**Kick-off: hand-launched survey drone**

Surveyors of power lines, canals and railways want their own aircraft instead of hired helicopters. We will build them a fixed-wing electric drone, 100 a year, sold through dealers who train the crews and repair crash damage with hand tools.

One person launches it by hand. It has no wheels and lands on its belly on grass.

- Flight: 1.9 hours on one charge at 17 m/s, drawing 50 W on average from an 11.1 V supply. It must stay controllable to 26 m/s.
- Mass: 2.0 kg at take-off, with a 250 g payload.
- Mapping camera, given: body 45 x 45 x 32 mm, lens 32 mm across and 21 mm long, 230 g, four M2.5 threads on a 36 mm square. It looks straight down.
- Forward video camera, given: 14 x 14 x 10 mm, looking level ahead.
- Size: span up to 2.0 m. Packed, no piece may be longer than 1.35 m.
- Loads: an upward gust of 4 g, and a 4 g stop along the body on landing.
- Weather: -5 to 40 °C.
- Command link: 20 km.
- Safety: on command, or when power or the autopilot is lost, the flight must end within half a second. The aircraft may not glide away. A person standing behind the propeller must be able to make the motor dead from outside.

Factory cost should stay under €3,500 each, and all tooling under €40,000. Our trade is light airframes in plastic and wood. We have no lay-up room for composite shells, and two fitters do all the assembly.

**Design reasoning**

**What 50 watts must carry**

A three-cell pack of 8.9 Ah holds 8.9 × 11.1 = 99 Wh, or 1.98 hours at 50 W. It weighs 550 g, over a quarter of the aircraft. Radios, cameras, computer and autopilot can take about 12 W, which leaves 38 W for flying. If motor and propeller together return 60%, drag at 17 m/s may be 38 × 0.6 / 17 = 1.3 N. At the 2.18 kg I estimate, that asks for a glide ratio of 16, so this has to be a slim motor glider.

The wing has 0.28 m². At 17 m/s it needs a lift coefficient of 21.4 / (177 × 0.28) = 0.43. With flaps down and a coefficient of 1.5 it flies at 9.1 m/s, within reach of a throw.

**A long wing in a short box**

A one-piece wing of 1.35 m would fit the box without a joint. For the same lift, induced drag rises by (1.8 / 1.35)², from 0.25 to 0.45 N. That costs about 5.5 W at the battery, a tenth of the budget. I choose 1.8 m in two halves.

A carbon tube, 12 mm outside and 10 inside, enters 120 mm into each half. The gust is taken as 44 N a side at 380 mm out, which covers 4 g at 2.2 kg. The root moment is 44 × 0.38 = 16.7 N m, and the tube sees 16,700 / 85 = 197 MPa. Its 13 mm sleeve nearly fills the 15.5 mm between the root's skins. Outboard of the tube, two carbon strips of 6 x 0.8 mm on a cedar web take over, at about 200 MPa. Four M4 screws hold the wing on the body, so a dealer changes one half with a hex key.

**Skins without a lay-up room**

Composite shells are out. Injection tools for panels 900 mm long would use up the tooling money. Thin polycarbonate formed in hollow tools can fit, if the tools for its 17 formed pieces cost no more than €40,000, about €2,350 each. The body is two half shells of 0.8 mm. Wing skins are 0.4 mm below and 0.5 above, thinning to 0.4 at the tip.

Polycarbonate is soft, so carbon and wood carry the loads. The upper skin follows the spar's strain and sees an estimated 3.5 MPa in the gust. A flat strip 22 mm wide buckles at 3.6 × 2,300 × (0.5 / 22)² = 4.3 MPa, so cedar stringers divide most of the wing at about that pitch. They are halved over cedar ribs, and a laser cuts both without tools. Filled resin backs the leading-edge seam.

The price is mass. The wing skins alone weigh 0.28 m² × 0.9 mm × 1,200 kg/m³ = 0.30 kg.

**A plastic boom round steel rods**

The tail's servos sit in the body, where their mass helps the balance, and push 1.8 mm steel rods. Polycarbonate grows about 49 millionths per kelvin more than steel. Over 650 mm and 45 K that is 1.4 mm, or 5.6 degrees on a 14.6 mm lever. Carbon square tubes bonded along both sides, with carbon tapes on the boom's seams, hold the boom's length. I estimate 1.4 degrees of trim change with them. The tubes also bridge the openings for belly and wing.

**Ending the flight by losing the tail**

Stopping the motor isn't enough: from 150 m, a glide ratio of 16 carries the aircraft over 2 km. A parachute for 5 m/s needs about 1.6 m² of cloth, has no mass left for it, and drifts. Throwing off the tail makes the aircraft pitch down at once.

That settles the tail's form. A conventional tail has three panels to release. A V-tail has two, both bonded to one sintered carrier with two aluminium pegs. The rods end in forks that open upward, so they let go by themselves.

A spring of 1 mm wire pushes the carrier up with 40 N, and a rod through the front peg locks it. At a friction of 0.3 on two faces, the rod needs 2 × 0.3 × 40 = 24 N. A micro servo gives 0.3 N m / 6 mm = 50 N at 5 V, and turns 84 degrees for 8 mm of stroke. The release supply has only 4.3 V. There the servo would pull 43 N and take 0.22 s unloaded, but 0.22 / (1 − 24 / 43) = 0.50 s against the rod's friction, with nothing left for the watchdog. So a step-up converter feeds it with 6 V, the most it is rated for. It then pulls 60 N and needs 0.16 / (1 − 24 / 60) = 0.27 s. The pegs bear on short lands and are free after 2 mm of lift, so a tilted carrier has little to jam on. A watchdog board with its own capacitor works this servo when the battery is gone, and stops the motor first. With 85% taken for the converter, a stroke draws at most 0.96 A × 6 V × 0.27 s / 0.85 = 1.8 J. The capacitor of 0.47 F gives 0.5 × 0.47 × (4.3² − 3²) = 2.2 J on its way down to 3 V.

**Propeller and control forces**

An 11 x 7 inch propeller is taken to need 0.2 N m at 8,500 rpm. A 1,000 rpm/V motor gives 0.0095 × 30 A = 0.28 N m, so no reducer is needed. Two ball bearings in its case carry the shaft. The blades fold back, since a fixed propeller would brake the glide and strike the grass. A 6.5 g blade with its centre some 70 mm out pulls with about 360 N. That is about 36 MPa across the threaded section of its M3 pivot screw, and the yoke is milled from 7075 aluminium.

At 26 m/s the air presses with 414 Pa. Taken over a whole surface at half its depth, that gives these hinge moments:
- Flap: 0.06 N m.
- Aileron: 0.10 N m. The wing servos give 0.13 N m continuously at either hinge.
- Ruddervator: 0.05 N m, against 0.16.

Flap and aileron hang on fabric strips, which also close the gap.

**Landing on top of a lens**

The belly is one removable pan. A sintered keel frame inside it passes the landing into the feet of three body frames. The camera hangs on four soft mounts, with 4.5 mm between lens and window bezel. The cradle meets stops after 2.5 mm, so the glass stays clear. At 100 a year, frames with bosses and ledges are sintered in PA12 without tools. Flat trays are routed from 2 mm phenolic laminate.

**Leads, air and radio**

Power leads run along the right wall. A 40 A blade fuse pulled from the right side, well behind the propeller, opens the motor's supply. Carbon blocks radio, so the command antenna lies in the nose, where the seam tapes are glass. Each wing half plugs in as it is screwed down. The pitot line meets a foam ring in the same movement.

**Building and opening it**

Tapes, frames and the right-hand longerons are bonded into the right shell, and the left shell closes it with its own longerons in place. The motor goes in through the belly. Three trays are filled on the bench and screwed in from below. Rods enter from the boom's end, then the tail is pressed down on its spring and locked. Battery, pan, wing and propeller follow, and the arming fuse comes last.

**Against the brief**

The model that follows still lacks the extra wing strips and the larger capacitor named here, and can't be released without them.

- Take-off mass 2.0 kg: missed. I estimate 2.18 kg, mostly from polycarbonate and its stiffeners. A smaller pack would cost flight time and thinner skins would buckle, so I ask the buyer whether 2.2 kg may stand. That leaves only 20 g for the release board's converter and larger capacitor and the extra strips, so a complete aircraft must be weighed first.
- 1.9 hours, 17 m/s and 50 W: to be tested. The pack allows 1.98 hours at 50 W, but the extra mass eats into that. The flight also takes 96% of the charge, which a cold or worn pack won't give, so a lower draw or a larger pack has to be worked out.
- Control to 26 m/s: servo torque suffices by calculation; to be tested in flight.
- Payload of 250 g: carried, but only at the 2.18 kg above. Both cameras' mounts: met, with four M2.5 screws on a 36 mm square facing down, and a pocket 14.4 mm square and 10 mm deep facing ahead.
- Span: met, 1.80 m. Packed length: met, 1.20 m with the blades folded and 1.22 with them forward.
- 4 g gust: missed by the upper skin, the rest to be tested. Joiner and spar hold by calculation, at about 200 MPa where pultruded carbon takes 600 or more in compression, but over the joiner and the servo bays the upper skin spans 41 to 57 mm. As flat strips these buckle at 1.2 to 0.6 MPa, so shallow cedar strips must bring the spans down to 22 mm; their depth over sleeve and servos has to be worked out. The lower skin would buckle first in a downward gust.
- 4 g landing stop and hand launch: to be tested.
- -5 to 40 °C: to be tested, with 1.4 degrees of trim change expected.
- 20 km link: to be tested.
- End of flight in half a second: to be tested. By calculation the servo draws the rod in 0.27 s, which leaves 0.23 s for the watchdog and for the tail to jump off. If full down elevator adds 10 N to the spring, it takes 0.16 / (1 − 30 / 60) = 0.32 s and up to 2.2 J, all that the capacitor gives, so a larger one must be chosen. The aircraft is lost each time and dives on whatever lies below, so I ask the buyer whether that may stand.
- Making the motor dead from outside: met. The fuse stands 8 mm out of the shell, 241 mm behind the blades' pivots.
- Dealer repair with hand tools: met for wing halves, trays and pan. Bonded shells are replaced whole, which misses the need, so I ask the buyer whether dealers may stock spare bodies.
- Cost and tooling: not costed. Formed sheet, sintered frames, laser-cut wood and bought carbon sections serve them, but parts and tools need quotes before release.
- Two fitters for 100 a year: not shown; the hours of one build have to be timed.

Changing the battery means undoing the pan's four screws. I accept that for a belly with no hatch.

design.py (build123d, millimetres) builds the pieces and their assembly, and ends with product, the parts list, where each made piece names the folder of its shop programs. Its other words: joins: how the copies of a body hold; springs: their two ends; cables: drawn only; order: each copy with the way it comes from, and how far; show: about six seconds of the product at work; yearly: how many are made in a year; spec: the ratings, loads, sizes and flows of such a product; tools: tool points with their payload; balances: it walks, flies, swims or balances. Part 1 of 4:

FILE: design.py
"""Survey drone: a hand-launched motor glider with flaps, ailerons, a folding propeller and a V-tail that can be thrown off.

X runs aft from the spinner's tip, Y to the right wing, Z up from the belly. Wing and tail pieces are drawn in their panel's
frame: x aft from the root's leading edge, y along the span, z from the flat skin toward the cambered one.
"""
import math
from bisect import bisect
from functools import cache
from typing import NamedTuple

from build123d import *
from build123d.topology import SkipClean


# Shells and bonds
WALL = 0.8
THINNING = 0.08  # of the shells along their widest line, where the sheet is drawn deepest
SKIN = 0.4
GLUE = 0.1  # bond line
RIM = 0.18  # bond line between the rims of two skins, and on the free side of a shell
SOCKET_PLAY = 0.3  # of a pin that is bonded into a sintered hole
EASE = 0.35  # more room for glue at the pod's seams and flanks
PLATE = 2
STRIP = 1.5

# Pod and boom. Rows: x, bottom, top, half width, height of the widest line, fullness
POD = [
    (31, 19.5, 54.5, 17.5, 37, 0), (53, 14, 60, 22.5, 38, 0), (88, 9, 66, 27.5, 41, 0.01), (158, 3.5, 78, 33.5, 49, 0.04),
    (260, 0, 93.5, 37, 52, 0.06), (350, 4, 102, 37.5, 52, 0.06), (450, 16, 100, 33.5, 52, 0.06), (540, 26, 91.5, 27.5, 54, 0.04),
    (640, 35, 85, 23, 59.5, 0.01), (780, 45.5, 81, 17.5, 63, 0), (920, 53, 80, 13.5, 66.5, 0), (1040, 57.5, 81.5, 12, 69.5, 0),
    (1161, 60.5, 83.5, 11.5, 72, 0),
]
NOSE_X, BOOM_END = POD[0][0], POD[-1][0]
PAN_FROM, PAN_TO, PAN_Z, PAN_GAP = 155, 560, 49, 0.5  # the belly pan and the seam round it
PAN_SCREWS = [(164, 42), (554, 42)]  # x, z on both sides
INLET_FROM, INLET_TO, INLET_W, INLET_R = 70, 90, 3, 8  # cooling slot on top of the nose
OUTLET_X, OUTLET = 510, (26, 10)  # air outlet in the pan
DRAINS, DRAIN_D = [(225, 8), (296, 8)], 2.5  # x, +-y
PORT_X, PORT_Z, PORT_D = 638, 64, 3  # static port on the left side
PORT_HEAD, PORT_SHANK, PORT_SPIGOT, PORT_BORE = (5.6, 0.8), (PORT_D - 0.06, 2), (2, 7), 1  # diameters and lengths
BAND, WEB, WEB_DEPTH, FRAME_FOOT = 1, 1.5, 3.5, 43  # frames: bonding band, stiffening web, lower end of the arches
NOSE_FRAME, CAMERA_FRAME, REAR_CAMERA_FRAME = (148, 170), (229, 237), (282, 290)  # from, to
FRONT_FRAME, REAR_FRAME, AFT_FRAME = (347, 371), (418, 452), (549, 568)
GUIDE_X = (740, 920)  # rod guides

# Carbon carries the tail across the pod's two openings: 10 N there bend it by 2.5, and 45 K move the ruddervators' trim by 1.4 degrees
LONGERON, LONGERON_BORE, LONGERON_PLAY, LONGERON_BRIDGE = 3, 2, 0.15, 1.2  # square tubes; their notches in the frames, and the wall round these
# A longeron's path: x, angle from the top, bond line
SIDE_LONGERON = ((226, 90, EASE), (900, 90, EASE), (1000, 90, EASE), (1045, 90, RIM), (1100, 90, EASE))  # over the belly opening and on into the tail seat
SADDLE_LONGERON = ((278, 46, RIM), (350, 44, RIM), (450, 38, RIM), (540, 32, RIM), (690, 30, RIM))  # under the wing saddle's edge
SEAM_TAPE, SEAM_ROOM = (12, 0.25), 0.5  # it laps both shells from the inside
SEAM_TAPES = {"nose top": (97, 307, 0), "nose keel": (45, 147, 180), "boom top": (569, 1082, 0), "boom keel": (569, 1095, 180)}  # from, to, angle

# The keel frame takes the landing from the pan into the feet of three frames
KEEL_FROM, KEEL_W, KEEL_H, KEEL_FLOOR, KEEL_PLAY = 200, 10, 9, 21, 0.2
KEEL_RIBS = [(232, 14), (288.5, 14), (358, 24.5)]  # x of the web, half width of its opening's floor
FOOT_Y, SHOE = 31.5, (8, 2)

# Trays
TRAY_Z, SERVO_TRAY_Z = 66, 54  # undersides
BOSS, INSERT_L, M2_CLEAR, M25_CLEAR, TAP_PILOT, TAP_CLEAR = 7, 4, 2.2, 2.7, 1.7, 2.4
INSERT_D, WING_INSERT_D = 3.5, 5  # the holes that the heat-set inserts are sold for; their knurls, which stand over that, are left off
BOARD_TRAY = [(173, 21), (200, 26), (240, 30.5), (270, 31), (358, 31)]  # x, half width
BATTERY_TRAY = [(360, 31), (400, 31), (418, 29.5), (452, 27.7), (481, 25.5)]
SERVO_TRAY = [(470, 25), (505, 25), (546, 22.5)]
BOARD_TRAY_SCREWS, BATTERY_TRAY_SCREWS, SERVO_TRAY_SCREWS = [(177, 15), (233, 26), (286, 26), (353, 27)], [(365, 27), (445, 25)], [(541, 19)]  # x, +-y
STANDOFF_AT = (475, 21)
BATTERY, BATTERY_X, LINER = (148, 45, 39), 385, 1  # the liner is foam, between the pack and the trays' screws
STRAP, STRAP_X = (12, 1), (321, 407)
NOTCHES, NOTCH_L, NOTCH_Y = [(303, 1), (339, 1), (217, 1), (217, -1)], 14, 24  # cable ways in the board tray's edges: x, side
STOP, STOP_SCREW_Y, PAD = (7, 22, 16), 6.5, 8  # a stop at each end of the battery, and the foam that trims the balance

# Boards and modules. A board: middle x, length, left and right edge, holes
BOARD_T, SPACER = 1.6, 3
BOARD_Z = TRAY_Z + PLATE + SPACER
POWER_BOARD = (319, 56, (-23, 30), [(x, y) for x in (-24.5, 24.5) for y in (-19.5, 19.5)])
AUTOPILOT = (399, 70, (-21, 21), [(x, y) for x in (-31.5, 31.5) for y in (-17.5, 17.5)])
RELEASE_BOARD = (467, 26, (-17, 17), [(-9.5, -13.5), (9.5, 13.5)])
WIRE_HOLE = 2.85
POWER_PLUGS = {
    "battery +": (16, 26.5), "battery -": (23.2, 26.5), "motor +": (-19.2, 26.5), "motor -": (-12, 26.5),
    "logic": (23.5, 9.2), "servos": (24, -6.8), "payload": (12, 11.5), "key": (-23.5, -9),
}
AUTOPILOT_PLUGS = {  # all that are plugged in the pod lie between the wing frames, under the open saddle
    "servos": (-31, -5), "throttle": (-30.5, 9.5), "logic": (-22.4, 16.5), "satellites": (-11, 16.5), "right wing": (6.8, 16.5), "right tail": (17.1, 16.5),
    "command": (-23.6, -16.5), "safety": (-13.9, -16.5), "computer": (-4.2, -16.5), "left wing": (6.8, -16.5), "left tail": (17.1, -16.5), "release": (30.5, 7),
}
RELEASE_PLUGS = {"autopilot": (-8.5, 8), "servo": (8.5, 6)}
AIRSPEED_AT, AIRSPEED_BARBS = (-14, 6), [(5, 2, 7.4), (5, -2, 3.5)]  # the differential pressure sensor, and the roots of its 1.9 barbs, which point aft
RADIO, RADIO_X, RADIO_Y = (30, 19, 5), 199, 10.5  # the two 2.4 GHz radios
MODEM, MODEM_X, MODEM_Y = (36, 21, 5), 262, 12  # command radio and 3G modem
MODULE_HOLE_IN = 3
GNSS, GNSS_X = (25, 25, 8), 229
ESC, ESC_AT = (40, 20, 9), (204, 13)
COMPUTER, COMPUTER_AT = (42, 18, 7), (204, -13)
ANTENNA, ANTENNA_AT, ANTENNA_BAR = (44, 6, 0.8), (12, 56), 561  # y and z on two upright bars of the aft frame, and x of these
NOSE_ANTENNA_X, NOSE_ANTENNA, COMMAND_ANTENNA_L, SAFETY_ANTENNA_L = 125, (8, 0.25), 86, 44  # up the walls of the nose, which has no carbon
XT60, XT60_AT, POST_W, POST_SCREW_X = (16, 8, 15), (388, 27.5, 51), 6, (375, 385)  # it hangs under the shells' edge, where fingers reach it
KEY_AT, KEY, KEY_BLADE, KEY_PITCH, KEY_HOLDER, KEY_PLAY = (262, 32.5, 59.3), (19, 12.3, 5), (5.2, 6.5, 0.65), 9.3, (26, 8.5, 12), 0.5  # ISO 8820-3 type C

# Cameras
CAMERA_X, CAMERA, CAMERA_Z, LENS_D, LENS_L = 262, (45, 45, 32), 32, 32, 21
CAMERA_HOLES = 18  # four M2.5 on a square of twice this
CRADLE_WALL, CRADLE_FLOOR, DAMPER, DAMPER_AT = 1.5, 2, 6, (29, 15.5)
WINDOW_D, GLASS_D, GLASS_T, GLASS_Z = 22, 26, 1.5, 4.5
CRADLE_DROP = 2.5  # the cradle meets its stops with the lens still 2 over the bezel
VIDEO_AT, VIDEO, VIDEO_LENS, VIDEO_SCREW = (312, -45, 72), (14, 14, 10), (8, 6), 5  # under the left wing root, clear of the ground
FAIRING = [(312, 53.5, 8.5), (324, 53.5, 8.5), (345, 48.5, 7), (368, 36, 3)]  # x, reach from the centre line, half height
VIDEO_WAY_X, VIDEO_WAY_Y, VIDEO_WAY_D, VIDEO_HOLE = 329, -40, 4.6, 7  # the lead's way through the fairing, and its hole in the shell

# Motor and propeller; z runs forward from the firewall's face
SHAFT_Z, SHAFT_D, SHAFT_OUT = 37, 5, 11.5
FIREWALL, FIREWALL_HOLE, FIREWALL_R, FIREWALL_L, FIREWALL_CONE, FIREWALL_WALL = 3, 9, 16.5, 12, 13, 0.8  # a cup that follows the nose
MOTOR_D, MOTOR_L, MOTOR_FACE_D, MOTOR_TAPER, MOTOR_FRONT, MOTOR_BACK, MOTOR_CASE = 36, 46, 30, 9, 6, 3, 0.8  # its bell turns inside a case
BELL_D, BELL_FROM, BELL_TO, STATOR_D, MOTOR_PILOT = 33, 10, 38, 27, (FIREWALL_HOLE - 0.1, 2)
MOTOR_HOLES = [(12.5, 0), (-12.5, 0), (0, 9.5), (0, -9.5)]  # M3 on 25 and 19
MOTOR_SCREW_HOLE, MOTOR_SCREW_SINK = 3.2, 6.72  # ISO 10642 M3
VENT_R, VENT_D = 11.5, 4.5  # four cooling holes through the firewall and the motor's base
BEARING_D, BEARING_W, BEARING_MID = 11, 5, 6.9  # 685
SPINNER_FROM, SPINNER_LAND, SPINNER_TO, SPINNER_R, SPINNER_TIP_R, SPINNER_ARC = 1, 3, 31, 17, 4, 70
SPINNER_BORE = [(16, 1), (16, 2.5), (15, 2.5), (15, 5), (12.5, 12), (8.5, 20), (8.5, 22.5)]  # r, z; its shoulder bears on the backplate
SPINNER_SEAT, SPINNER_SLOT = 27, (14.4, 15.5)
YOKE_Z, YOKE_T, YOKE_W, PIVOT_R, FORK_W, FORK_FLOOR, PIVOT_D = 10, 8, 14, 24, 8.2, 5.2, 3
COLLET_FROM, COLLET_TO, COLLET_D, COLLET_TAPER, COLLET_SLIT, COLLET_SLIT_TO = 0.5, 21, 8, 10, 0.8, 9  # M8 x 1 stem
CONE_TO, CONE_HUB_D, BACKPLATE, BACKPLATE_D = 5, 13, 1.5, 31.92
COLLET_THREAD_FROM, COLLET_BORE_TO, SPINNER_HOLE, SPINNER_SINK, YOKE_HOLE, PIVOT_HOLE = 11.5, 12.5, 3.2, 6, 8.1, 3.1
BLADE_ROOT, BLADE_AHEAD, BLADE_FOLD = 8, 21, 105
BLADE = [  # distance from the pivot, chord, thickness, pitch angle, sweep
    (5, 7.5, 5.6, 10, 0), (11, 13, 5, 26, 0.5), (20, 23, 3.6, 33, 1), (32, 25, 3.2, 29.5, 1.5), (50, 24, 2.8, 22.5, 1.5),
    (69, 20.5, 2.3, 17.5, 1), (87, 16, 1.8, 14.5, 0), (102, 10, 1.2, 12.5, -1.5), (112, 3, 0.7, 12, -3),
]


class Panel(NamedTuple):
    """A lifting surface: two raked edges that curve in to the tip, and a section with one flat rear face."""

    span: float
    root: float
    chord: float
    sweep: float  # slope of the leading edge
    nose_round: float  # how far it curves back by the tip
    rake: float  # slope of the trailing edge
    tail_round: float  # how far it curves forward by the tip
    crown: float  # height of the cambered side
    bulge: float  # depth of the other side, under the nose
    extra: float  # how much thicker the cambered skin is, inward
    bead: float  # depth of the resin that backs the seam of the leading edge


WING = Panel(900, 0.2, 202, 0.1, 92, 0.085, 87, 0.16, 0.12, 0.1, 4)
TAIL = Panel(235, 14, 112, 0.04, 66, 0, 22, 0.125, 0.09, 0, 3)
AFT_LOAD, FLAT_FROM, TIP_ANGLE = 0.25, 0.5, 88  # section: fullness aft, share of the chord at which the flat face begins
WING_X, WING_Z, INCIDENCE = 310, 99.5, 2
TAIL_X, TAIL_Z, DIHEDRAL = 1088, 83.5, 36

# Controls. A control: its panel, inner and outer end, hinge x at the outer end, sweep of the hinge
FLAP = (WING, 36, 325, 194, 4.5)
AILERON = (WING, 325, 735, 194, 0)
RUDDERVATOR = (TAIL, 14, 213, 75, 0)
FLAP_RANGE, AILERON_RANGE, RUDDERVATOR_RANGE = (-5, 40), (-20, 12), (-20, 20)
HINGE_GAP, END_GAP, BEVEL, WEB_DRAFT, TAPE_W, TAPE_T = 0.4, 0.6, 22, 2, 10, 0.2
TAIL_TAPE_W = 16
HINGE_Z = -SKIN - TAPE_T / 2

# Inside the wing
SPAR_X, SPAR_SWEEP, SPAR_TO, SPAR_W, CAP_T = 73, 6.3, 830, 6, 0.8
JOINER_X, JOINER_Z, JOINER_D, JOINER_L, SOCKET_D = 61, 5.3, 12, 240, 13
SOCKET_RIB_Y = 120
BED_H, BED_BLOCK, BED_WALL = 10, 16, 1.8  # the bed between the joiner's socket and the spar
DOWEL_X, DOWEL_Z, DOWEL_D, DOWEL_L = 152, 4.1, 4, 16
WING_SCREW_X, WING_SCREW_Y, WING_SCREW_L, SCREW_BLOCK = (45, 135), 10, (25, 20), (16, 15)
WING_SCREW_HOLE, WING_SCREW_SINK, WING_SCREW_ROOM = 4.5, 8.96, 9.5  # ISO 10642 M4
INSERT_ROOM = 7  # the lower skin bears on the frames round their inserts
PLUG_AT, PLUG, PLUG_NOSE, SOCKET_H = (116, 8.5), (8, 12, 6), (6, 10, 5), 8
PITOT_AT, PITOT_DROP, PITOT_D, PITOT_L, MAST, HOSE_AT = (132.5, 262), 14, 4, 70, (14, 6), (100, 8)
MAST_BORE_X, HOSE_D, HOSE_Z = 3, 3, 3.6  # hose 3 x 1.6
ELBOW, AIR_WAY, HOSE_SOCKET = (8, 10, 6), 2, 3.2
SEAL, SEAL_SQUEEZE, SEAL_BLOCK = (8, 3, 1.5), 0.45, 11  # as the wing is screwed down, a flush hole in its skin lands on a foam ring in the rear frame

STRINGERS = {
    "Front nose stringer": ((27, 3), (99, 600)), "Rear nose stringer": ((62, 123), (137, 750)),
    "Duct stringer": ((104, 45), (125.6, 320)), "Root stringer": ((125, 20), (134.6, 142)), "Bay stringer": ((140, 211), (149.6, 333)),
    "Flap stringer": ((146.5, 20), (182.7, 480)), "Aileron stringer": ((141, 403), (166, 720)), "Tip stringer": ((162, 403), (191, 830)),
}
TAIL_STRINGERS = {"Front tail stringer": ((26, 17), (45, 185)), "Rear tail stringer": ((50, 17), (60, 212))}
RIB_Y = {"Inner": 300, "Middle": 470, "Outer": 660}  # each has a nose rib and a rear rib, halved over the stringers
LAP_SLOT, LAP_PLAY = 2.2, 0.5
DUCT_X, DUCT, LEAD_LANE, HOSE_LANE = -63.5, (11, 7.2), -61, -65  # the way of leads and hose, from the flap's hinge line
BEAD_TO = 0.95  # share of the span

# Wing servo bays: x aft from the hinge, y along it from the linkage
LINK_Y = (190, 385)
SERVO, SERVO_AT, SERVO_ARM, SERVO_FACE, SERVO_REAR = (26, 28, 8), (-37, 4.1), 11, 4, 7
SERVO_LUGS, LUG = [(0, -35), (-14, -1)], (6, 2)
BAY, BAY_LEDGE, COVER_T, COVER_SCREWS = (-57.5, -28, -46, 12), 3, 0.5, [(-52, -42), (-52, 8)]
HORN_PIN_Z, HORN_FOOT, HORN_PLUG = -10, (6.5, 18), 12
PIN_D, PIN_HOLE, CLEVIS_D, CLEVIS_L, CLEVIS_SLOT, CLEVIS_THREAD, LINK_ROD_L = 1.5, 1.6, 4, 12, (1.8, 5.5), 6, 23
CLIP_T, CLIP_W, CLIP_X, CLIP_MOUTH = 0.2, 2.4, 8, 2.8  # the spring clip of a clevis pin

# Tail drive and release
MICRO, MICRO_EARS, MICRO_HOLES, MICRO_DOWN, MICRO_AXIS, MICRO_ARM = (23, 12, 23), 32, 28, 16, 6, 9
ROD_Z, ROD_Y, ROD_D, GUIDE_HOLE = 70, 5.5, 1.8, 4
TAIL_SERVO_X, RELEASE_SERVO_X = 514, 490
RELEASE_STROKE, RELEASE_ARM, LOCK_OVER, LOCK_BORE = 8, 6, 1.7, 2.3
STOPPER_D, STOPPER_TOP, ROD_THREAD = 5, 4, 8
SEAT_FROM, SEAT_TO, SEAT_Z, SEAT_W, SEAT_END, SPINE_W, ROD_WAY, CARRIER_FROM = 1096, 1144, 78, 11, 4, 8.6, (4, 5), 1083
PEG_X, PEG_FROM, PEG_TO, PEG_PLAY, PEG_HOLE = (1106, 1133), 63.5, 84.5, 0.06, 2
PEG_D, PEG_WAIST, PEG_TIP, PEG_LAND, PEG_CONE, PEG_LEAD = 6.5, 4.4, 3, 2, 1.5, 0.4  # a peg bears on two short lands, and is free of both after 2 of lift
SPRING_X, SPRING_D, SPRING_WIRE, SPRING_FROM, SPRING_L, SPRING_FREE, SPRING_COILS = 1119, 7, 1, 63, 21, 35, 14  # 40 N; full rudder holds the pegs with 21
SPRING_SPIGOT = 4
TAIL_JOINER, TAIL_PIN, TAIL_RIB_Y = (38, 2.7, 4, 2, 75), (62, 2.6, 2, 5, 16), 73  # x, z, diameter, inner end, length
CRANK_X, CRANK_D, CRANK_FROM, CRANK_L, CRANK_ARM, CRANK_BOSS, CRANK_BOSS_D = 7, 2, -7, 20, 6, 15, 5.6
FORK_T, FORK_SLOT, FORK_CHEEK, FORK_UP, FORK_DOWN, FORK_L, FORK_THREAD = 4, 2.1, 1.6, 6, 4.8, 10, 5
FORK_FLARE, FORK_MOUTH, FORK_TIP = 3.4, 6, 0.9  # the mouth catches a ruddervator that stands 12 degrees off

# Sizes that follow
TRAY_TOP = TRAY_Z + PLATE
REAR_SPAR_X = -HINGE_GAP - SKIN - 1.3 - STRIP / 2
ROOT_RIB_Y, TAIL_ROOT_RIB_Y = WING.root + PLATE / 2, TAIL.root + PLATE / 2
TAIL_RIB_END = RUDDERVATOR[3] + REAR_SPAR_X - STRIP / 2 - GLUE
SOCKET_HOLE = (JOINER_X, JOINER_Z, SOCKET_D + GLUE)
BEARING_Z = (-MOTOR_FRONT, 1 - MOTOR_L)  # in the two ends of the motor's case
MICRO_TOP, MICRO_ARM_Z = MICRO[2] - MICRO_DOWN + 3.5, ROD_Z - SERVO_TRAY_Z - PLATE
STOPPER_FOOT = STRIP / 2 - 2 * PLATE + 0.1  # just over the release servo's arm
SERVO_TRAY_TOP = SERVO_TRAY_Z + PLATE
STOP_X = BATTERY[0] / 2 + PAD  # from the battery's middle
STOP_SCREWS = [(BATTERY_X + end * (STOP_X + STOP[0] / 2), side * STOP_SCREW_Y) for end in (-1, 1) for side in (1, -1)]
POST_SCREWS = [(x, XT60_AT[1]) for x in POST_SCREW_X]
SEAL_Z = SEAL_SQUEEZE - SKIN - SEAL[2]
WING_PLACE = Location((WING_X, 0, WING_Z), (0, INCIDENCE, 0))
PROP_PLACE = Location(Plane((NOSE_X, 0, SHAFT_Z), x_dir=(0, 1, 0), z_dir=(-1, 0, 0)))
VIDEO_PLACE = Location(Plane(VIDEO_AT, x_dir=(0, 1, 0), z_dir=(-1, 0, 0)))
RELEASE_ANGLE = math.degrees(math.asin(RELEASE_STROKE / 2 / RELEASE_ARM))
RELEASE_ROD_FROM = RELEASE_SERVO_X + RELEASE_STROKE / 2 - STOPPER_D / 2 - 1
RELEASE_ROD_TO = PEG_X[0] + PEG_D / 2 + LOCK_OVER
TAIL_ROD_FROM = TAIL_SERVO_X + CLEVIS_L - 5
FORK_X = TAIL_X + RUDDERVATOR[3] + CRANK_X
TAIL_ROD_TO = FORK_X - FORK_L + FORK_THREAD - 0.5
CRANK_Z = ROD_Y * math.sin(math.radians(DIHEDRAL)) + (TAIL_Z - ROD_Z) * math.cos(math.radians(DIHEDRAL))
SIDES = (1, -1)  # right, left
LOW = (Align.CENTER, Align.CENTER, Align.MIN)
HIGH = (Align.CENTER, Align.CENTER, Align.MAX)


def tan(degrees):
    return math.tan(math.radians(degrees))


def cos(degrees):
    return math.cos(math.radians(degrees))


def both_sides(points):
    return [(x, side * y) for x, y in points for side in SIDES]


def steps(start, end, count):
    return [start + (end - start) * k / count for k in range(count + 1)]


def between(rows, x):
    """The other columns at x, on smooth curves through the rows."""

    def slope(k, i):
        pairs = [(a, b) for a, b in zip(rows, rows[1:]) if rows[k] in (a, b)]
        return sum((b[i] - a[i]) / (b[0] - a[0]) ** 2 for a, b in pairs) / sum(1 / (b[0] - a[0]) for a, b in pairs)

    k = min(max(bisect([row[0] for row in rows], x) - 1, 0), len(rows) - 2)
    a, b = rows[k], rows[k + 1]
    h = b[0] - a[0]
    t = (x - a[0]) / h
    return [(1 + 2 * t) * (1 - t) ** 2 * a[i] + t * (1 - t) ** 2 * h * slope(k, i) + t * t * (3 - 2 * t) * b[i] + t * t * (t - 1) * h * slope(k + 1, i) for i in range(1, len(a))]


def curve(points):
    return Edge.make_spline([Vector(p) for p in points], parameters=list(range(len(points))))


def closed(*runs):
    """A face bounded by smooth runs of points and by single corners, joined by straight lines."""
    edges = [curve(run) for run in runs if len(run) > 1]
    edges += [Edge.make_line(a[-1], b[0]) for a, b in zip(runs, runs[1:] + runs[:1])]
    return Face(Wire(edges))


def mirrored(part):
    with BuildPart() as other:
        mirror(part, about=Plane.XZ)
    return other.part


# The pod's surface


def pod_row(x):
    """Bottom, top, half width, widest line and fullness at x."""
    return between(POD, x)


def pod_surface(x, angle):
    """The outside at x; the angle runs from the top (0) over the right side to the keel (180)."""
    low, high, half, mid, full = pod_row(x)
    s, c = cos(90 - angle), cos(angle)
    swell = 1 + 4 * full * s * s * c * c
    return Vector(x, half * s * swell, mid + (high - low) / 2 * c * swell + ((high + low) / 2 - mid) * c * c)


def pod_normal(x, angle):
    along = pod_surface(x + 0.1, angle) - pod_surface(x - 0.1, angle)
    return along.cross(pod_surface(x, angle + 0.1) - pod_surface(x, angle - 0.1)).normalized()


def pod_point(x, angle, inset=0):
    n = pod_normal(x, angle)
    return pod_surface(x, angle) - Vector(0, n.Y, n.Z) * (inset / (1 - n.X**2))


def pod_plane(x, z, side):
    """The plane that touches the pod's side at x and z; its z points outward."""
    above, below = 0, 180
    for _ in range(30):
        angle = (above + below) / 2
        above, below = (angle, below) if pod_surface(x, angle).Z > z else (above, angle)
    return Plane(pod_surface(x, side * angle), z_dir=pod_normal(x, side * angle))


def pod_ring(x, inset, ease=0, seam=0):
    """seam is more room at the top and the keel, for the tapes and the saddle's cut edge."""
    points = [pod_point(x, angle, inset + max(ease * cos(2 * angle) ** 2, seam * (abs(cos(angle)) > cos(45)))) for angle in range(0, 360, 10)]
    return Face(Wire([Edge.make_spline(points, periodic=True, parameters=list(range(len(points) + 1)))]))


def pod_rings(start, end, inset, ease=0, count=4, seam=0):
    return [pod_ring(x, inset, ease, seam) for x in steps(start, end, count)]


def pod_stations(start=NOSE_X, end=BOOM_END, count=56):
    return [start + (end - start) * (0.35 * t + 0.65 * t * t) for t in steps(0, 1, count)]


def pod_run(x, inset, start=0, end=180, thinning=0):
    drawn = (pod_row(x)[2] / max(row[3] for row in POD)) ** 3
    return [pod_point(x, angle, inset - thinning * drawn * cos(90 - angle) ** 12) for angle in steps(start, end, 18)]


def longeron_frame(path, x):
    """Middle of a longeron's section on the right shell, and the ways out of the pod and down its wall."""
    angle, bond = between(path, x)
    normal = pod_normal(x, angle)
    out = Vector(0, normal.Y, normal.Z).normalized()
    return pod_point(x, angle, WALL + bond) - out * LONGERON / 2, out, Vector(0, out.Z, -out.Y)


def longeron_corners(path, x, grow=0):
    middle, out, down = longeron_frame(path, x)
    return [middle + (out * a + down * b) * (LONGERON / 2 + grow) for a, b in ((1, -1), (-1, -1), (-1, 1), (1, 1))]


def longeron_rooms(start, end, grow, paths=(SIDE_LONGERON, SADDLE_LONGERON)):
    """The room of the longerons that pass between start and end, open toward the shell that brings each of them."""
    rooms = []
    for path in paths:
        if path[0][0] < end and start < path[-1][0]:
            corners = [longeron_corners(path, x, grow) for x in steps(start, min(end, path[-1][0] + 0.5), 2)]
            with BuildPart() as room:
                loft([closed([top], [inner], [low], [low + (0, 15, 0)], [top + (0, 15, 0)]) for top, inner, low, _ in corners])
            rooms += [room.part, mirrored(room.part)]
    return rooms


# The panels' surfaces


def planform(p, y):
    """x of the leading and the trailing edge."""
    turn = 1 - math.sqrt(1 - (y / p.span * cos(90 - TIP_ANGLE)) ** 2)
    return p.sweep * y + p.nose_round * turn, p.chord + p.rake * y - p.tail_round * turn


def panel_stations(p, start, count=26):
    reach = p.span / cos(90 - TIP_ANGLE)
    return [reach * math.sin(a) for a in steps(math.asin(start / reach), math.radians(TIP_ANGLE), count)]


def skin_point(p, y, u, cambered, out=0):
    """x and z of a skin's inside at the share u of the chord, or of what lies so far out from it."""
    (front, back), (tip_front, tip_back) = planform(p, y), planform(p, p.span)
    chord = back - front - SKIN
    size = chord - 0.75 * (tip_back - tip_front) * (y / p.span) ** 8
    v = math.sqrt(u)
    if cambered:
        z = RIM + size * p.crown * v * (1 - u) * (1 + AFT_LOAD * u)
        rise = size * p.crown * (1 + 3 * (AFT_LOAD - 1) * u - 5 * AFT_LOAD * u * u)
    else:
        left = max(1 - u / FLAT_FROM, 0)
        z = -size * p.bulge * v * left**2
        rise = size * p.bulge * left * (1 - 5 * u / FLAT_FROM)
    length = math.hypot(2 * chord * v, rise)
    return front + SKIN + chord * u - out * rise / length, z + (1 if cambered else -1) * out * 2 * chord * v / length


def chord_share(p, x, y):
    front, back = planform(p, y)
    return min((x - front - SKIN) / (back - front - SKIN), 1)


def skin_z(p, x, y, cambered):
    return skin_point(p, y, chord_share(p, x, y), cambered)[1]


def bond_z(p, x, y, cambered):
    """How far a rib or spar reaches toward a skin."""
    return skin_z(p, x, y, True) - p.extra - (RIM if p.extra else GLUE) if cambered else skin_z(p, x, y, False) + GLUE


def skin_run(p, y, cambered, out=0, start=0, end=1, count=16):
    return [skin_point(p, y, v * v, cambered, out) for v in steps(math.sqrt(start), math.sqrt(end), count)]


def at_span(y, run):
    return [(x, y, z) for x, z in run]


def hinge_x(control, y):
    _, _, outer, x, sweep = control
    return x - (outer - y) * tan(sweep)


def control_runs(control, y):
    """Outside and inside of a control's cambered skin, each with the foot of the bevelled front wall."""
    p, foot = control[0], hinge_x(control, y) + HINGE_GAP
    runs = []
    for out in (SKIN, 0):
        x = start = foot + (SKIN - out) / cos(BEVEL)
        for _ in range(5):
            x = start + (skin_z(p, x, y, True) + out - RIM) * tan(BEVEL)
        runs += [[(start, y, RIM)], at_span(y, skin_run(p, y, True, out, chord_share(p, x, y), 1, 5))]
    return runs


def control_ends(control):
    return control[1] + END_GAP, control[2] - END_GAP


def control_cutout(*controls):
    """The part of a panel's plan that its controls take up."""
    first, last = controls[0], controls[-1]
    inner = first[1] if first[1] > first[0].root else 0
    edge = [(hinge_x(first, inner) - HINGE_GAP, inner)] + [(hinge_x(c, c[2]) - HINGE_GAP, c[2]) for c in controls]
    behind = first[0].chord + 50
    return [*edge, (behind, last[2]), (behind, inner)]


def saddle_outline():
    """The opening in the shells that the wing lies in, seen from the side in the wing's frame."""
    gap, end = SKIN + 3 * GLUE, WING.chord + 2
    under = [(x - max(1.5 - x / 8, 0), z) for x, z in skin_run(WING, WING_SCREW_Y / 2, False, gap, 0.004, FLAT_FROM)]
    return under, [(end, -gap)], [(end + 12, 4)], [(end + 12, 30)], [(under[0][0] - 8, 30)], [(under[0][0] - 8, 6)]


def saddle_face():
    return WING_PLACE * closed(*[at_span(0, run) for run in saddle_outline()])


def wing_bed():
    """The room that the wing takes on top of its frames."""
    gap, sections = SKIN + 0.03, []
    for y in (0, 20, 40):
        under = at_span(y, skin_run(WING, y, False, gap, 0, FLAT_FROM))
        sections.append(closed(under, [(WING.chord, y, -gap)], [(WING.chord, y, 30)], [(under[0][0], y, 30)]))
    with BuildPart() as bed:
        loft(sections)
        mirror(about=Plane.XZ)
    return WING_PLACE * bed.part


def hinge_place(control, y, side=1):
    """The frame of a linkage or hinge strip in its panel: on the hinge line, with y along it."""
    return Location((hinge_x(control, y), side * y, 0), (0, 0, -side * control[4]))


def tail_place(side):
    return Location((TAIL_X, 0, TAIL_Z), (180 + side * DIHEDRAL, 0, 0))


def screw_head_z(x):
    """A wing screw's head lies flush with the lowest point of the skin round it."""
    return min(skin_z(WING, x + dx, WING_SCREW_Y, True) for dx in (-4.5, 4.5)) + SKIN


# Fuselage


def inlet_ends():
    """Centres of the cooling slot's two round ends, seen from the side."""
    return [(x, pod_row(x)[1] + INLET_R - 2) for x in (INLET_FROM, INLET_TO)]


@cache
def half_shell():
    """The halves are bonded while they lie in their forming tools."""
    seams = [(x, math.degrees(RIM / 2 / pod_row(x)[2])) for x in pod_stations()]
    with BuildPart() as shell:
        loft([closed(pod_run(x, 0, a, 180 - a), pod_run(x, WALL, 180 - a, a, THINNING)) for x, a in seams], clean=False)
        extrude(saddle_face(), amount=60, both=True, mode=Mode.SUBTRACT, clean=False)
        with BuildSketch(Plane.XZ):
            with Locations((PAN_FROM - PAN_GAP, PAN_Z + PAN_GAP)):
                Rectangle(PAN_TO - PAN_FROM + 2 * PAN_GAP, 80, align=(Align.MIN, Align.MAX))  # belly opening
            with Locations((CARRIER_FROM - PAN_GAP, SEAT_Z)):
                Rectangle(120, 20, align=Align.MIN)  # the tail carrier's place
        extrude(amount=-60, mode=Mode.SUBTRACT, clean=False)
        with BuildSketch(Plane.XZ):
            SlotArc(Edge.make_line(*inlet_ends()), 2 * INLET_R)
        extrude(amount=-INLET_W / 2, mode=Mode.SUBTRACT, clean=False)
    return shell.part


def key_slot():
    with BuildSketch() as slot:
        with Locations((KEY_AT[0], KEY_AT[2])):
            RectangleRounded(KEY[0] + 2 * KEY_PLAY, KEY[2] + 2 * KEY_PLAY, 1.1)
    return slot.sketch


def make_right_shell():
    with BuildPart() as shell:
        add(half_shell(), clean=False)
        extrude(Plane.XZ * key_slot(), amount=-60, mode=Mode.SUBTRACT, clean=False)
    return shell.part


def make_left_shell():
    with BuildPart() as shell:
        mirror(half_shell(), about=Plane.XZ)
        with Locations(pod_plane(PORT_X, PORT_Z, -1)):
            Cylinder(PORT_D / 2, 6, mode=Mode.SUBTRACT)
        with Locations((VIDEO_WAY_X, 0, VIDEO_AT[2])):
            Cylinder(VIDEO_HOLE / 2, 100, rotation=(90, 0, 0), mode=Mode.SUBTRACT)  # under the forward camera's fairing
    return shell.part


@cache
def longeron(path):
    """A straight tube, sprung to the shell's curve."""
    xs = steps(path[0][0], path[-1][0], round((path[-1][0] - path[0][0]) / 25))
    with BuildPart() as tube:
        loft([closed(*[[corner] for corner in longeron_corners(path, x)]) for x in xs])
        loft([Plane(longeron_frame(path, x)[0], x_dir=(0, 1, 0), z_dir=(1, 0, 0)) * Face(Wire.make_circle(LONGERON_BORE / 2)) for x in xs], mode=Mode.SUBTRACT)
    return tube.part


def make_right_side_longeron():
    return longeron(SIDE_LONGERON)


def make_left_side_longeron():
    return mirrored(longeron(SIDE_LONGERON))


def make_right_saddle_longeron():
    return longeron(SADDLE_LONGERON)


def make_left_saddle_longeron():
    return mirrored(longeron(SADDLE_LONGERON))


def wall_strip(start, end, angle, width, thickness):
    """A strip that is stuck to the shells' inside from x = start to end, about this angle; its width runs round the wall."""
    sections = []
    for x in steps(start, end, math.ceil((end - start) / 25)):
        degree = (pod_point(x, angle + 5, WALL) - pod_point(x, angle - 5, WALL)).length / 10
        angles = steps(angle - width / 2 / degree, angle + width / 2 / degree, max(4, round(width / 5)))
        sections.append(closed([pod_point(x, a, WALL + RIM) for a in angles], [pod_point(x, a, WALL + RIM + thickness) for a in angles[::-1]]))
    with BuildPart() as strip:
        loft(sections)
    return strip.part


def make_nose_top_tape():
    return wall_strip(*SEAM_TAPES["nose top"], *SEAM_TAPE)


def make_nose_keel_tape():
    return wall_strip(*SEAM_TAPES["nose keel"], *SEAM_TAPE)


def make_boom_top_tape():
    return wall_strip(*SEAM_TAPES["boom top"], *SEAM_TAPE)


def make_boom_keel_tape():
    return wall_strip(*SEAM_TAPES["boom keel"], *SEAM_TAPE)


def nose_antenna(side, length):
    width, thickness = NOSE_ANTENNA
    return wall_strip(NOSE_ANTENNA_X - width / 2, NOSE_ANTENNA_X + width / 2, side * 90, length, thickness)


def make_command_antenna():
    return nose_antenna(1, COMMAND_ANTENNA_L)


def make_safety_antenna():
    return nose_antenna(-1, SAFETY_ANTENNA_L)


def pan_openings():  # for the mapping camera and the cooling air
    with BuildSketch() as openings:
        with Locations((CAMERA_X, 0)):
            Circle(WINDOW_D / 2)
        with Locations((OUTLET_X, 0)):
            SlotOverall(*OUTLET)
    return openings.sketch


def make_belly_pan():
    with BuildPart() as pan:
        loft([closed(pod_run(x, 0, 70, 290), pod_run(x, WALL, 290, 70)) for x in steps(PAN_FROM, PAN_TO, 24)])
        split(bisect_by=Plane.XY.offset(PAN_Z), keep=Keep.BOTTOM)
        extrude(pan_openings(), amount=PAN_Z - 10, both=True, mode=Mode.SUBTRACT)
        with Locations(*[pod_plane(x, z, side) for x, z in PAN_SCREWS for side in SIDES]):
            Cylinder(M25_CLEAR / 2, 6, mode=Mode.SUBTRACT)
        with Locations(*both_sides(DRAINS)):
            Cylinder(DRAIN_D / 2, PAN_Z, mode=Mode.SUBTRACT)
    return pan.part


def frame(start, end, web_at, tray_screws, tray_top, pan_screw=None, wing_screw=None, feet=False, sockets=False, bars=False, saddle_bridge=LONGERON_BRIDGE):
    """A band that is bonded into the shells, with a web and ledges for a tray: a ring with bosses for the pan's screws, or else an arch."""
    fit, seam = WALL + RIM, EASE if wing_screw else 0
    xs = [start, end, *[x + way * BOSS / 2 for x, _ in tray_screws for way in (-1, 1)], *[WING_X + HOSE_AT[0] - BOSS] * sockets]
    with SkipClean(), BuildPart() as ring:
        with Locations((start, 0, 60)):
            Box(end - start, 100, 130, align=(Align.MIN, Align.CENTER, Align.CENTER))
        loft(pod_rings(start - 1, end + 1, fit + BAND, EASE, seam=seam), mode=Mode.SUBTRACT)
        with BuildSketch(Plane.YZ.offset(web_at)):
            with Locations((0, -5 if pan_screw else tray_top)):
                Rectangle(100, 130, align=(Align.CENTER, Align.MIN))
            add(Plane.YZ.offset(web_at).to_local_coords(pod_ring(web_at, fit + BAND + WEB_DEPTH)), mode=Mode.SUBTRACT)
            if feet:
                with Locations(*[(side * (FOOT_Y + 5), tray_top) for side in SIDES]):
                    Rectangle(10, tray_top - FRAME_FOOT, align=(Align.CENTER, Align.MAX))  # posts that stand on the keel frame
            if bars:
                with Locations(*[(side * ANTENNA_AT[0], ANTENNA_AT[1]) for side in SIDES]):
                    Rectangle(ANTENNA[1], 100)
        extrude(amount=WEB)
        if feet:
            with Locations(*[(min(max(web_at + WEB / 2, start + SHOE[0] / 2), end - SHOE[0] / 2), side * (FOOT_Y + 5), FRAME_FOOT) for side in SIDES]):
                Box(SHOE[0], 10, SHOE[1], align=LOW)
        with BuildSketch(Plane.XY.offset(tray_top)):
            for x, y in both_sides(tray_screws):
                reach = (min(x, end - 4) - BOSS / 2, max(x, start + 4) + BOSS / 2)
                with Locations((sum(reach) / 2, y + math.copysign(10 - BOSS / 2, y))):
                    RectangleRounded(reach[1] - reach[0], 20, 2)
        extrude(amount=INSERT_L + 3)
        if pan_screw:
            with Locations(*[pod_plane(*pan_screw, side) for side in SIDES]):
                Cylinder(BOSS / 2, fit + INSERT_L + 1.5, align=HIGH)
        if wing_screw:
            seat = skin_z(WING, wing_screw, WING_SCREW_Y, False) - SKIN
            with Locations(WING_PLACE * Pos(wing_screw, 0, seat + 3)):
                Box(10, 70, 13, align=HIGH)
        if sockets:
            with Locations(WING_PLACE * Pos(PLUG_AT[0], 0, 0)):
                Box(PLUG[0] + 4, 70, SOCKET_H - 2, align=HIGH)
            with Locations(WING_PLACE * Pos(HOSE_AT[0] - SEAL_BLOCK / 2, HOSE_AT[1], 0)):
                Box(PLUG_AT[0] - HOSE_AT[0], SEAL_BLOCK, SOCKET_H - 2, align=(Align.MIN, Align.CENTER, Align.MAX))  # holds the pitot line's seal and hose
        with Locations(*[(x, y, tray_top) for x, y in both_sides(tray_screws)]):
            Cylinder(INSERT_D / 2, INSERT_L + 1, align=LOW, mode=Mode.SUBTRACT)
        if pan_screw:
            with Locations(*[pod_plane(*pan_screw, side) for side in SIDES]):
                Cylinder(INSERT_D / 2, 12, align=HIGH, mode=Mode.SUBTRACT)
        else:
            split(bisect_by=Plane.XY.offset(FRAME_FOOT))
        if wing_screw:
            with Locations(*[WING_PLACE * Pos(x, y, 0) for x, y in both_sides([(wing_screw, WING_SCREW_Y)])]):
                Cylinder(WING_INSERT_D / 2, 16, align=HIGH, mode=Mode.SUBTRACT)
        if sockets:
            with Locations(*[WING_PLACE * Pos(x, y, 0) for x, y in both_sides([PLUG_AT])]):
                Box(PLUG[0] + 2 * RIM, PLUG[1] + 2 * RIM, SOCKET_H + 3, align=HIGH, mode=Mode.SUBTRACT)
            with Locations(WING_PLACE * Pos(*HOSE_AT, SEAL_Z)):
                Cylinder(SEAL[0] / 2 + RIM, SEAL[2], align=LOW, mode=Mode.SUBTRACT)
                Cylinder(AIR_WAY / 2, SOCKET_H, align=HIGH, mode=Mode.SUBTRACT)
            with Locations(WING_PLACE * Pos(*HOSE_AT, HOSE_SOCKET + 2 - SOCKET_H)):
                Cylinder((HOSE_D + GLUE) / 2, SOCKET_H, align=HIGH, mode=Mode.SUBTRACT)  # the hose is bonded in, against the shoulder
        add(longeron_rooms(start, end, LONGERON_BRIDGE, [SIDE_LONGERON]) + longeron_rooms(start, end, saddle_bridge, [SADDLE_LONGERON]))
        loft(pod_rings(min(xs) - 1, max(xs) + 1, fit, EASE, seam=seam), mode=Mode.INTERSECT)
        add(longeron_rooms(min(xs) - 1, max(xs) + 1, LONGERON_PLAY), mode=Mode.SUBTRACT)
        if wing_screw:
            add(wing_bed(), mode=Mode.SUBTRACT)
    return ring.part


def make_nose_frame():
    return frame(*NOSE_FRAME, NOSE_FRAME[0] + 6, BOARD_TRAY_SCREWS[:1], TRAY_TOP, pan_screw=PAN_SCREWS[0])


def make_camera_frame():
    return frame(*CAMERA_FRAME, KEEL_RIBS[0][0], BOARD_TRAY_SCREWS[1:2], TRAY_TOP, feet=True)


def make_rear_camera_frame():
    return frame(*REAR_CAMERA_FRAME, KEEL_RIBS[1][0], BOARD_TRAY_SCREWS[2:3], TRAY_TOP, feet=True, saddle_bridge=2 * LONGERON_BRIDGE)  # its band is narrow


def make_front_wing_frame():
    return frame(*FRONT_FRAME, KEEL_RIBS[2][0], [BOARD_TRAY_SCREWS[3], BATTERY_TRAY_SCREWS[0]], TRAY_TOP, wing_screw=WING_SCREW_X[0], feet=True)


def make_rear_wing_frame():
    return frame(*REAR_FRAME, REAR_FRAME[1] - 5, BATTERY_TRAY_SCREWS[1:], TRAY_TOP, wing_screw=WING_SCREW_X[1], sockets=True)


def make_aft_frame():
    return frame(*AFT_FRAME, ANTENNA_BAR, SERVO_TRAY_SCREWS, SERVO_TRAY_TOP, pan_screw=PAN_SCREWS[1], bars=True)


def firewall_r(depth):
    return FIREWALL_R + depth * tan(FIREWALL_CONE)


def make_firewall():
    """Its skirt is lapped into the nose, flush with the shells' front edge; its bore pilots the motor."""
    with BuildPart() as wall:
        with BuildSketch(Plane.XZ):
            rim, floor = firewall_r(FIREWALL_L), firewall_r(FIREWALL)
            Polygon((0, 0), (FIREWALL_R, 0), (rim, -FIREWALL_L), (rim - FIREWALL_WALL, -FIREWALL_L), (floor - FIREWALL_WALL, -FIREWALL), (0, -FIREWALL), align=None)
        revolve(axis=Axis.Z)
        Hole(FIREWALL_HOLE / 2)
        with Locations(*MOTOR_HOLES):
            CounterSinkHole(MOTOR_SCREW_HOLE / 2, MOTOR_SCREW_SINK / 2, counter_sink_angle=90)
        with PolarLocations(VENT_R, 4, 45):
            Hole(VENT_D / 2)
    return wall.part


def rod_guide(x):
    with BuildPart() as guide:
        with BuildSketch():
            add(Plane.YZ.offset(x + PLATE).to_local_coords(pod_ring(x + PLATE, WALL + RIM, seam=SEAM_ROOM)))
            middle = longeron_frame(SIDE_LONGERON, x + PLATE / 2)[0]
            with Locations(*[(side * middle.Y, middle.Z) for side in SIDES]):
                RectangleRounded(LONGERON + PLATE + 0.4, LONGERON + 2 * LONGERON_PLAY, 1.1, mode=Mode.SUBTRACT)
            with Locations(*[(y, ROD_Z) for y in (-ROD_Y, 0, ROD_Y)]):
                Circle(GUIDE_HOLE / 2, mode=Mode.SUBTRACT)
            low = pod_row(x)[0]
            with Locations((0, (low + ROD_Z) / 2 - 0.5)):
                Circle((ROD_Z - low) / 2 - 4.5, mode=Mode.SUBTRACT)
        extrude(amount=PLATE)
    return guide.part


def make_front_rod_guide():
    return rod_guide(GUIDE_X[0])


def make_rear_rod_guide():
    return rod_guide(GUIDE_X[1])


def make_static_port():
    with BuildPart() as port:
        with BuildSketch(Plane.XZ):
            (head, high), (shank, long), (spigot, reach) = ((d / 2, length) for d, length in (PORT_HEAD, PORT_SHANK, PORT_SPIGOT))
            Polygon((0, high), (head - 0.6, high), (head, high - 0.6), (head, 0), (shank, 0), (shank, -long), (spigot, -long - 0.5), (spigot, -reach), (0, -reach), align=None)
        revolve(axis=Axis.Z)
        Hole(PORT_BORE / 2)
    return port.part


def board_holes(board):
    return [(board[0] + x, y) for x, y in board[3]]


def module_holes():
    return [(x + way * (size[0] / 2 - MODULE_HOLE_IN), side * y) for size, x, y in ((RADIO, RADIO_X, RADIO_Y), (MODEM, MODEM_X, MODEM_Y)) for side in SIDES for way in (-1, 1)]


def damper_holes():
    return both_sides([(CAMERA_X + way * DAMPER_AT[0], DAMPER_AT[1]) for way in (-1, 1)])


def tray(outline, screws, windows, notches=(), strap=None):
    """A flat tray: its outline, screw holes, windows (x, y, length, width), cable notches and the slots of a strap."""
    with BuildSketch() as sketch:
        Polygon(*[(x, -y) for x, y in outline], *outline[::-1], align=None)
        for x, y, length, width in notches:
            with Locations((x, y)):
                Rectangle(length, width, mode=Mode.SUBTRACT)
        fillet(sketch.vertices(), 1.2)
        for x, y, length, width in windows:
            with Locations((x, y)):
                RectangleRounded(length, width, 1.1 if min(length, width) < 14 else 3, mode=Mode.SUBTRACT)
        if strap:
            with Locations(*both_sides([(strap, (BATTERY[1] + STRAP[1]) / 2)])):
                SlotOverall(STRAP[0] + 3, 2.4, mode=Mode.SUBTRACT)
        with Locations(*both_sides(screws)):
            Circle(M25_CLEAR / 2, mode=Mode.SUBTRACT)
    return sketch.sketch


def sunk_from_below(points):
    return [Location((x, y, 0), (180, 0, 0)) for x, y in points]


def make_board_tray():
    windows = [(MODEM_X, 0, 20, 34), (RADIO_X, 0, 14, 16), (POWER_BOARD[0] + 7, 0, 24, 26)]
    notches = [(x, side * (NOTCH_Y + 10), NOTCH_L, 20) for x, side in NOTCHES]
    with BuildPart() as plate:
        extrude(tray(BOARD_TRAY, BOARD_TRAY_SCREWS, windows, notches, STRAP_X[0]), amount=PLATE)
        with Locations(*damper_holes()):
            Cylinder(M2_CLEAR / 2, PLATE, align=LOW, mode=Mode.SUBTRACT)
        with Locations(*STOP_SCREWS[:2]):
            Cylinder(TAP_CLEAR / 2, PLATE, align=LOW, mode=Mode.SUBTRACT)
        with Locations(*sunk_from_below(board_holes(POWER_BOARD) + module_holes())):
            CounterSinkHole(M2_CLEAR / 2, 2.24, PLATE, counter_sink_angle=90)
    return plate.part


def make_battery_tray():
    with BuildPart() as plate:
        windows = [(AUTOPILOT[0] + way * 17, 0, 26, 26) for way in (-1, 1)] + [(REAR_FRAME[1] - 3, 0, 26, 18)]
        extrude(tray(BATTERY_TRAY, [*BATTERY_TRAY_SCREWS, STANDOFF_AT], windows, strap=STRAP_X[1]), amount=PLATE)
        with Locations(*STOP_SCREWS[2:], *POST_SCREWS):
            Cylinder(TAP_CLEAR / 2, PLATE, align=LOW, mode=Mode.SUBTRACT)
        with Locations(*sunk_from_below(board_holes(AUTOPILOT) + board_holes(RELEASE_BOARD))):
            CounterSinkHole(M2_CLEAR / 2, 2.24, PLATE, counter_sink_angle=90)
    return plate.part


def micro_places():
    """The right and the left tail servo, with their ears on the tray, and the release servo, with its ears under it."""
    tail = [Location((TAIL_SERVO_X, side * (ROD_Y + MICRO_ARM), SERVO_TRAY_TOP), (0, 0, 180)) for side in SIDES]
    return [*tail, Location((RELEASE_SERVO_X, RELEASE_ARM * cos(RELEASE_ANGLE), SERVO_TRAY_Z - PLATE), (0, 0, 90))]


def micro_screws():
    """Where the heads of their screws bear; all are driven from below."""
    return [place * Location((MICRO_AXIS - MICRO[0] / 2 + way * MICRO_HOLES / 2, 0, -drop), (180, 0, 0)) for place, drop in zip(micro_places(), (PLATE, PLATE, 0)) for way in (-1, 1)]

def make_servo_tray():
    middles = [(place * Pos(MICRO_AXIS - MICRO[0] / 2, 0)).position for place in micro_places()]
    sizes = [(MICRO[0] + 0.4, MICRO[1] + 0.4)] * 2 + [(MICRO[1] + 0.4, MICRO[0] + 0.4)]
    windows = [(p.X, p.Y, *size) for p, size in zip(middles, sizes)] + [(TAIL_SERVO_X + 7, 0, 34, 8)]
    with BuildPart() as plate:
        extrude(tray(SERVO_TRAY, [*SERVO_TRAY_SCREWS, STANDOFF_AT], windows, [(BATTERY_X + STOP_X, 0, 2 * STOP[0], STOP[1] + 2)]), amount=PLATE)
        with Locations(*[(p.position.X, p.position.Y) for p in micro_screws()]):
            Cylinder(M2_CLEAR / 2, PLATE, align=LOW, mode=Mode.SUBTRACT)
    return plate.part


def make_battery_stop():
    """Its face is x = 0."""
    thick, wide, deep = STOP
    with BuildPart() as stop:
        with BuildSketch(Plane.XZ):
            Polygon((0, 0), (-thick, 0), (-thick, -deep / 2), (-PLATE, -deep), (0, -deep), align=None)
        extrude(amount=wide / 2, both=True)
        with Locations(*both_sides([(-thick / 2, STOP_SCREW_Y)])):
            Hole(TAP_PILOT / 2)
    return stop.part


def make_socket_post():
    """It hangs under the battery tray; the battery's socket is bonded to its foot."""
    height = TRAY_Z - XT60_AT[2]
    with BuildPart() as post:
        with BuildSketch(Plane.XZ.offset(-XT60_AT[1])):
            with Locations((XT60_AT[0] - XT60[0] / 2, XT60_AT[2])):
                Rectangle(XT60[0], height, align=(Align.CENTER, Align.MIN))
                with Locations((0, PLATE)):
                    RectangleRounded(XT60[0] - 2 * PLATE, height / 2 - 1, 1.5, align=(Align.CENTER, Align.MIN), mode=Mode.SUBTRACT)
        extrude(amount=POST_W / 2, both=True)
        with Locations(*[(x, y, TRAY_Z) for x, y in POST_SCREWS]):
            Hole(TAP_PILOT / 2, height / 2 + 1)
    return post.part


def make_battery_pad():
    with BuildPart() as pad:
        with BuildSketch():
            RectangleRounded(STOP[1] - 2, STOP[2] - 3, 2)
        extrude(amount=PAD)
    return pad.part


def make_battery_liner():
    with BuildPart() as liner:
        with BuildSketch():
            RectangleRounded(BATTERY[0] - 6, BATTERY[1] - 1, 3)
        extrude(amount=LINER)
    return liner.part


def make_camera_cradle():
    inner, top = CAMERA[0] / 2 + 0.5, TRAY_Z - DAMPER
    with BuildPart() as cradle:
        with BuildSketch(Plane.XZ):
            with Locations((CAMERA_X, CAMERA_Z)):
                Rectangle(2 * (inner + CRADLE_WALL), CRADLE_FLOOR, align=(Align.CENTER, Align.MAX))
                with Locations(*[(way * (inner + CRADLE_WALL / 2), 0) for way in (-1, 1)]):
                    Rectangle(CRADLE_WALL, top - CAMERA_Z, align=(Align.CENTER, Align.MIN))
            with Locations(*[(CAMERA_X + way * (inner + 4.75), top) for way in (-1, 1)]):
                Rectangle(9.5, CRADLE_FLOOR, align=(Align.CENTER, Align.MAX))  # flanges for the dampers
        extrude(amount=CAMERA[1] / 2 - 1, both=True)
        with BuildSketch(Plane.YZ.offset(CAMERA_X)):
            with Locations((0, (CAMERA_Z + top) / 2 + 1)):
                RectangleRounded(28, 18, 4)
        extrude(amount=inner + 4, both=True, mode=Mode.SUBTRACT)
        with Locations((CAMERA_X, 0, CAMERA_Z)):
            Cylinder(LENS_D / 2 + 0.5, CRADLE_FLOOR, align=HIGH, mode=Mode.SUBTRACT)
            with GridLocations(2 * CAMERA_HOLES, 2 * CAMERA_HOLES, 2, 2):
                Cylinder(M25_CLEAR / 2, CRADLE_FLOOR, align=HIGH, mode=Mode.SUBTRACT)
        with Locations(*[(x, y, top) for x, y in damper_holes()]):
            Cylinder(M2_CLEAR / 2, CRADLE_FLOOR, align=HIGH, mode=Mode.SUBTRACT)
    return cradle.part


def make_keel_frame():
    """Bonded into the pan: a spine with the window's bezel and two stops for the cradle, and three ribs that reach up to the frames' feet."""
    fit, top, end = WALL + RIM, FRAME_FOOT - KEEL_PLAY, KEEL_RIBS[-1][0] + (WEB + SHOE[0]) / 2
    (front, _), (back, _), _ = KEEL_RIBS
    bezel_top, stop_top, reach = GLASS_Z + GLASS_T + 0.5, CAMERA_Z - CRADLE_FLOOR - CRADLE_DROP, LENS_D / 2 + 3
    with SkipClean(), BuildPart() as keel:
        with BuildSketch():  # bonding bands
            with Locations((KEEL_FROM, 0)):
                Rectangle(end - KEEL_FROM, KEEL_W, align=(Align.MIN, Align.CENTER))
            with Locations(*[(x + WEB / 2, 0) for x, _ in KEEL_RIBS]):
                Rectangle(SHOE[0], 100)
        extrude(amount=top)
        loft(pod_rings(KEEL_FROM - 1, end + 1, fit + BAND, count=8), mode=Mode.SUBTRACT)
        for x, floor in KEEL_RIBS:
            with BuildSketch(Plane.YZ.offset(x)):
                Rectangle(100, top, align=(Align.CENTER, Align.MIN))
                Polygon((floor, KEEL_FLOOR), (FOOT_Y, top - SHOE[1]), (FOOT_Y, top), (-FOOT_Y, top), (-FOOT_Y, top - SHOE[1]), (-floor, KEEL_FLOOR), align=None, mode=Mode.SUBTRACT)
            extrude(amount=WEB)
            with Locations(*[(x + WEB / 2, side * (FOOT_Y + 5), top) for side in SIDES]):
                Box(SHOE[0], 10, SHOE[1], align=HIGH)
        with BuildSketch(Plane.XZ):  # the spine's web
            ahead = [(KEEL_FROM, 0), (KEEL_FROM, pod_row(KEEL_FROM)[0] + fit + 2 * BAND), (front, KEEL_H), (front, stop_top), (CAMERA_X - reach, stop_top), (CAMERA_X - reach, bezel_top)]
            behind = [(CAMERA_X + reach, bezel_top), (CAMERA_X + reach, stop_top), (back + WEB, stop_top), (back + WEB, KEEL_H + 2), (end, pod_row(end)[0] + KEEL_H), (end, 0)]
            Polygon(*ahead, *behind, align=None)
        extrude(amount=WEB / 2, both=True)
        with Locations((CAMERA_X, 0, 0)):
            Cylinder(GLASS_D / 2 + 2, bezel_top, align=LOW)
        loft(pod_rings(KEEL_FROM - 1, end + 1, fit, count=8), mode=Mode.INTERSECT)
        with Locations((CAMERA_X, 0, GLASS_Z - GLUE)):
            Cylinder(WINDOW_D / 2, 12, align=HIGH, mode=Mode.SUBTRACT)
            Cylinder(GLASS_D / 2 + 0.5, 12, align=LOW, mode=Mode.SUBTRACT)
    return keel.part


def make_camera_fairing():
    """Bonded on the left shell, where its spigot enters the lead's hole; the camera slides in from ahead."""
    (x, y, z), inside = VIDEO_AT, 25
    wall = pod_plane(VIDEO_WAY_X, z, -1).origin.Y
    with BuildPart() as fairing:
        for station, reach, half in FAIRING:
            with BuildSketch(Plane.YZ.offset(station)):
                with Locations((-reach, z)):
                    RectangleRounded(reach - inside, 2 * half, 2.4, align=(Align.MIN, Align.CENTER))
        loft()
        loft(pod_rings(x - 1, FAIRING[-1][0] + 1, -GLUE), mode=Mode.SUBTRACT)
        with Locations(Location((VIDEO_WAY_X, wall + 2.5, z), (90, 0, 0))):
            Cylinder((VIDEO_HOLE - SOCKET_PLAY) / 2, 5, align=LOW)
            Cylinder(VIDEO_WAY_D / 2, wall + 2.5 - VIDEO_WAY_Y + VIDEO_WAY_D / 2 - 1, align=LOW, mode=Mode.SUBTRACT)
        with Locations(Location((x, VIDEO_WAY_Y, z), (0, 90, 0))):
            Cylinder(VIDEO_WAY_D / 2 - 0.2, VIDEO_WAY_X - x, align=LOW, mode=Mode.SUBTRACT)
        with Locations(VIDEO_PLACE):
            Box(VIDEO[0] + 0.4, VIDEO[1] + 0.4, VIDEO[2], align=HIGH, mode=Mode.SUBTRACT)
        with Locations(*[VIDEO_PLACE * Pos(0, side * VIDEO_SCREW, -VIDEO[2] - PLATE) for side in SIDES]):
            Cylinder(M2_CLEAR / 2, PLATE, align=LOW, mode=Mode.SUBTRACT)
            Cylinder(2.3, 50, align=HIGH, mode=Mode.SUBTRACT)  # channels for the screws and their driver
    return fairing.part


def bare_board(board):
    _, length, (left, right), holes = board
    with BuildPart() as laminate:
        with BuildSketch():
            with Locations((0, (left + right) / 2)):
                RectangleRounded(length, right - left, 2)
            with Locations(*holes):
                Circle(M2_CLEAR / 2, mode=Mode.SUBTRACT)
        extrude(amount=BOARD_T)
    return laminate.part


def make_power_board():
    with BuildPart() as board:
        add(bare_board(POWER_BOARD))
        with Locations(*[at for name, at in POWER_PLUGS.items() if name[-1] in "+-"]):
            Hole(WIRE_HOLE / 2)
    return board.part


def make_autopilot_board():
    return bare_board(AUTOPILOT)


def make_release_board():
    return bare_board(RELEASE_BOARD)


# Propeller hub


def cone_r(z):
    return COLLET_D / 2 + (CONE_TO - z) * tan(COLLET_TAPER)
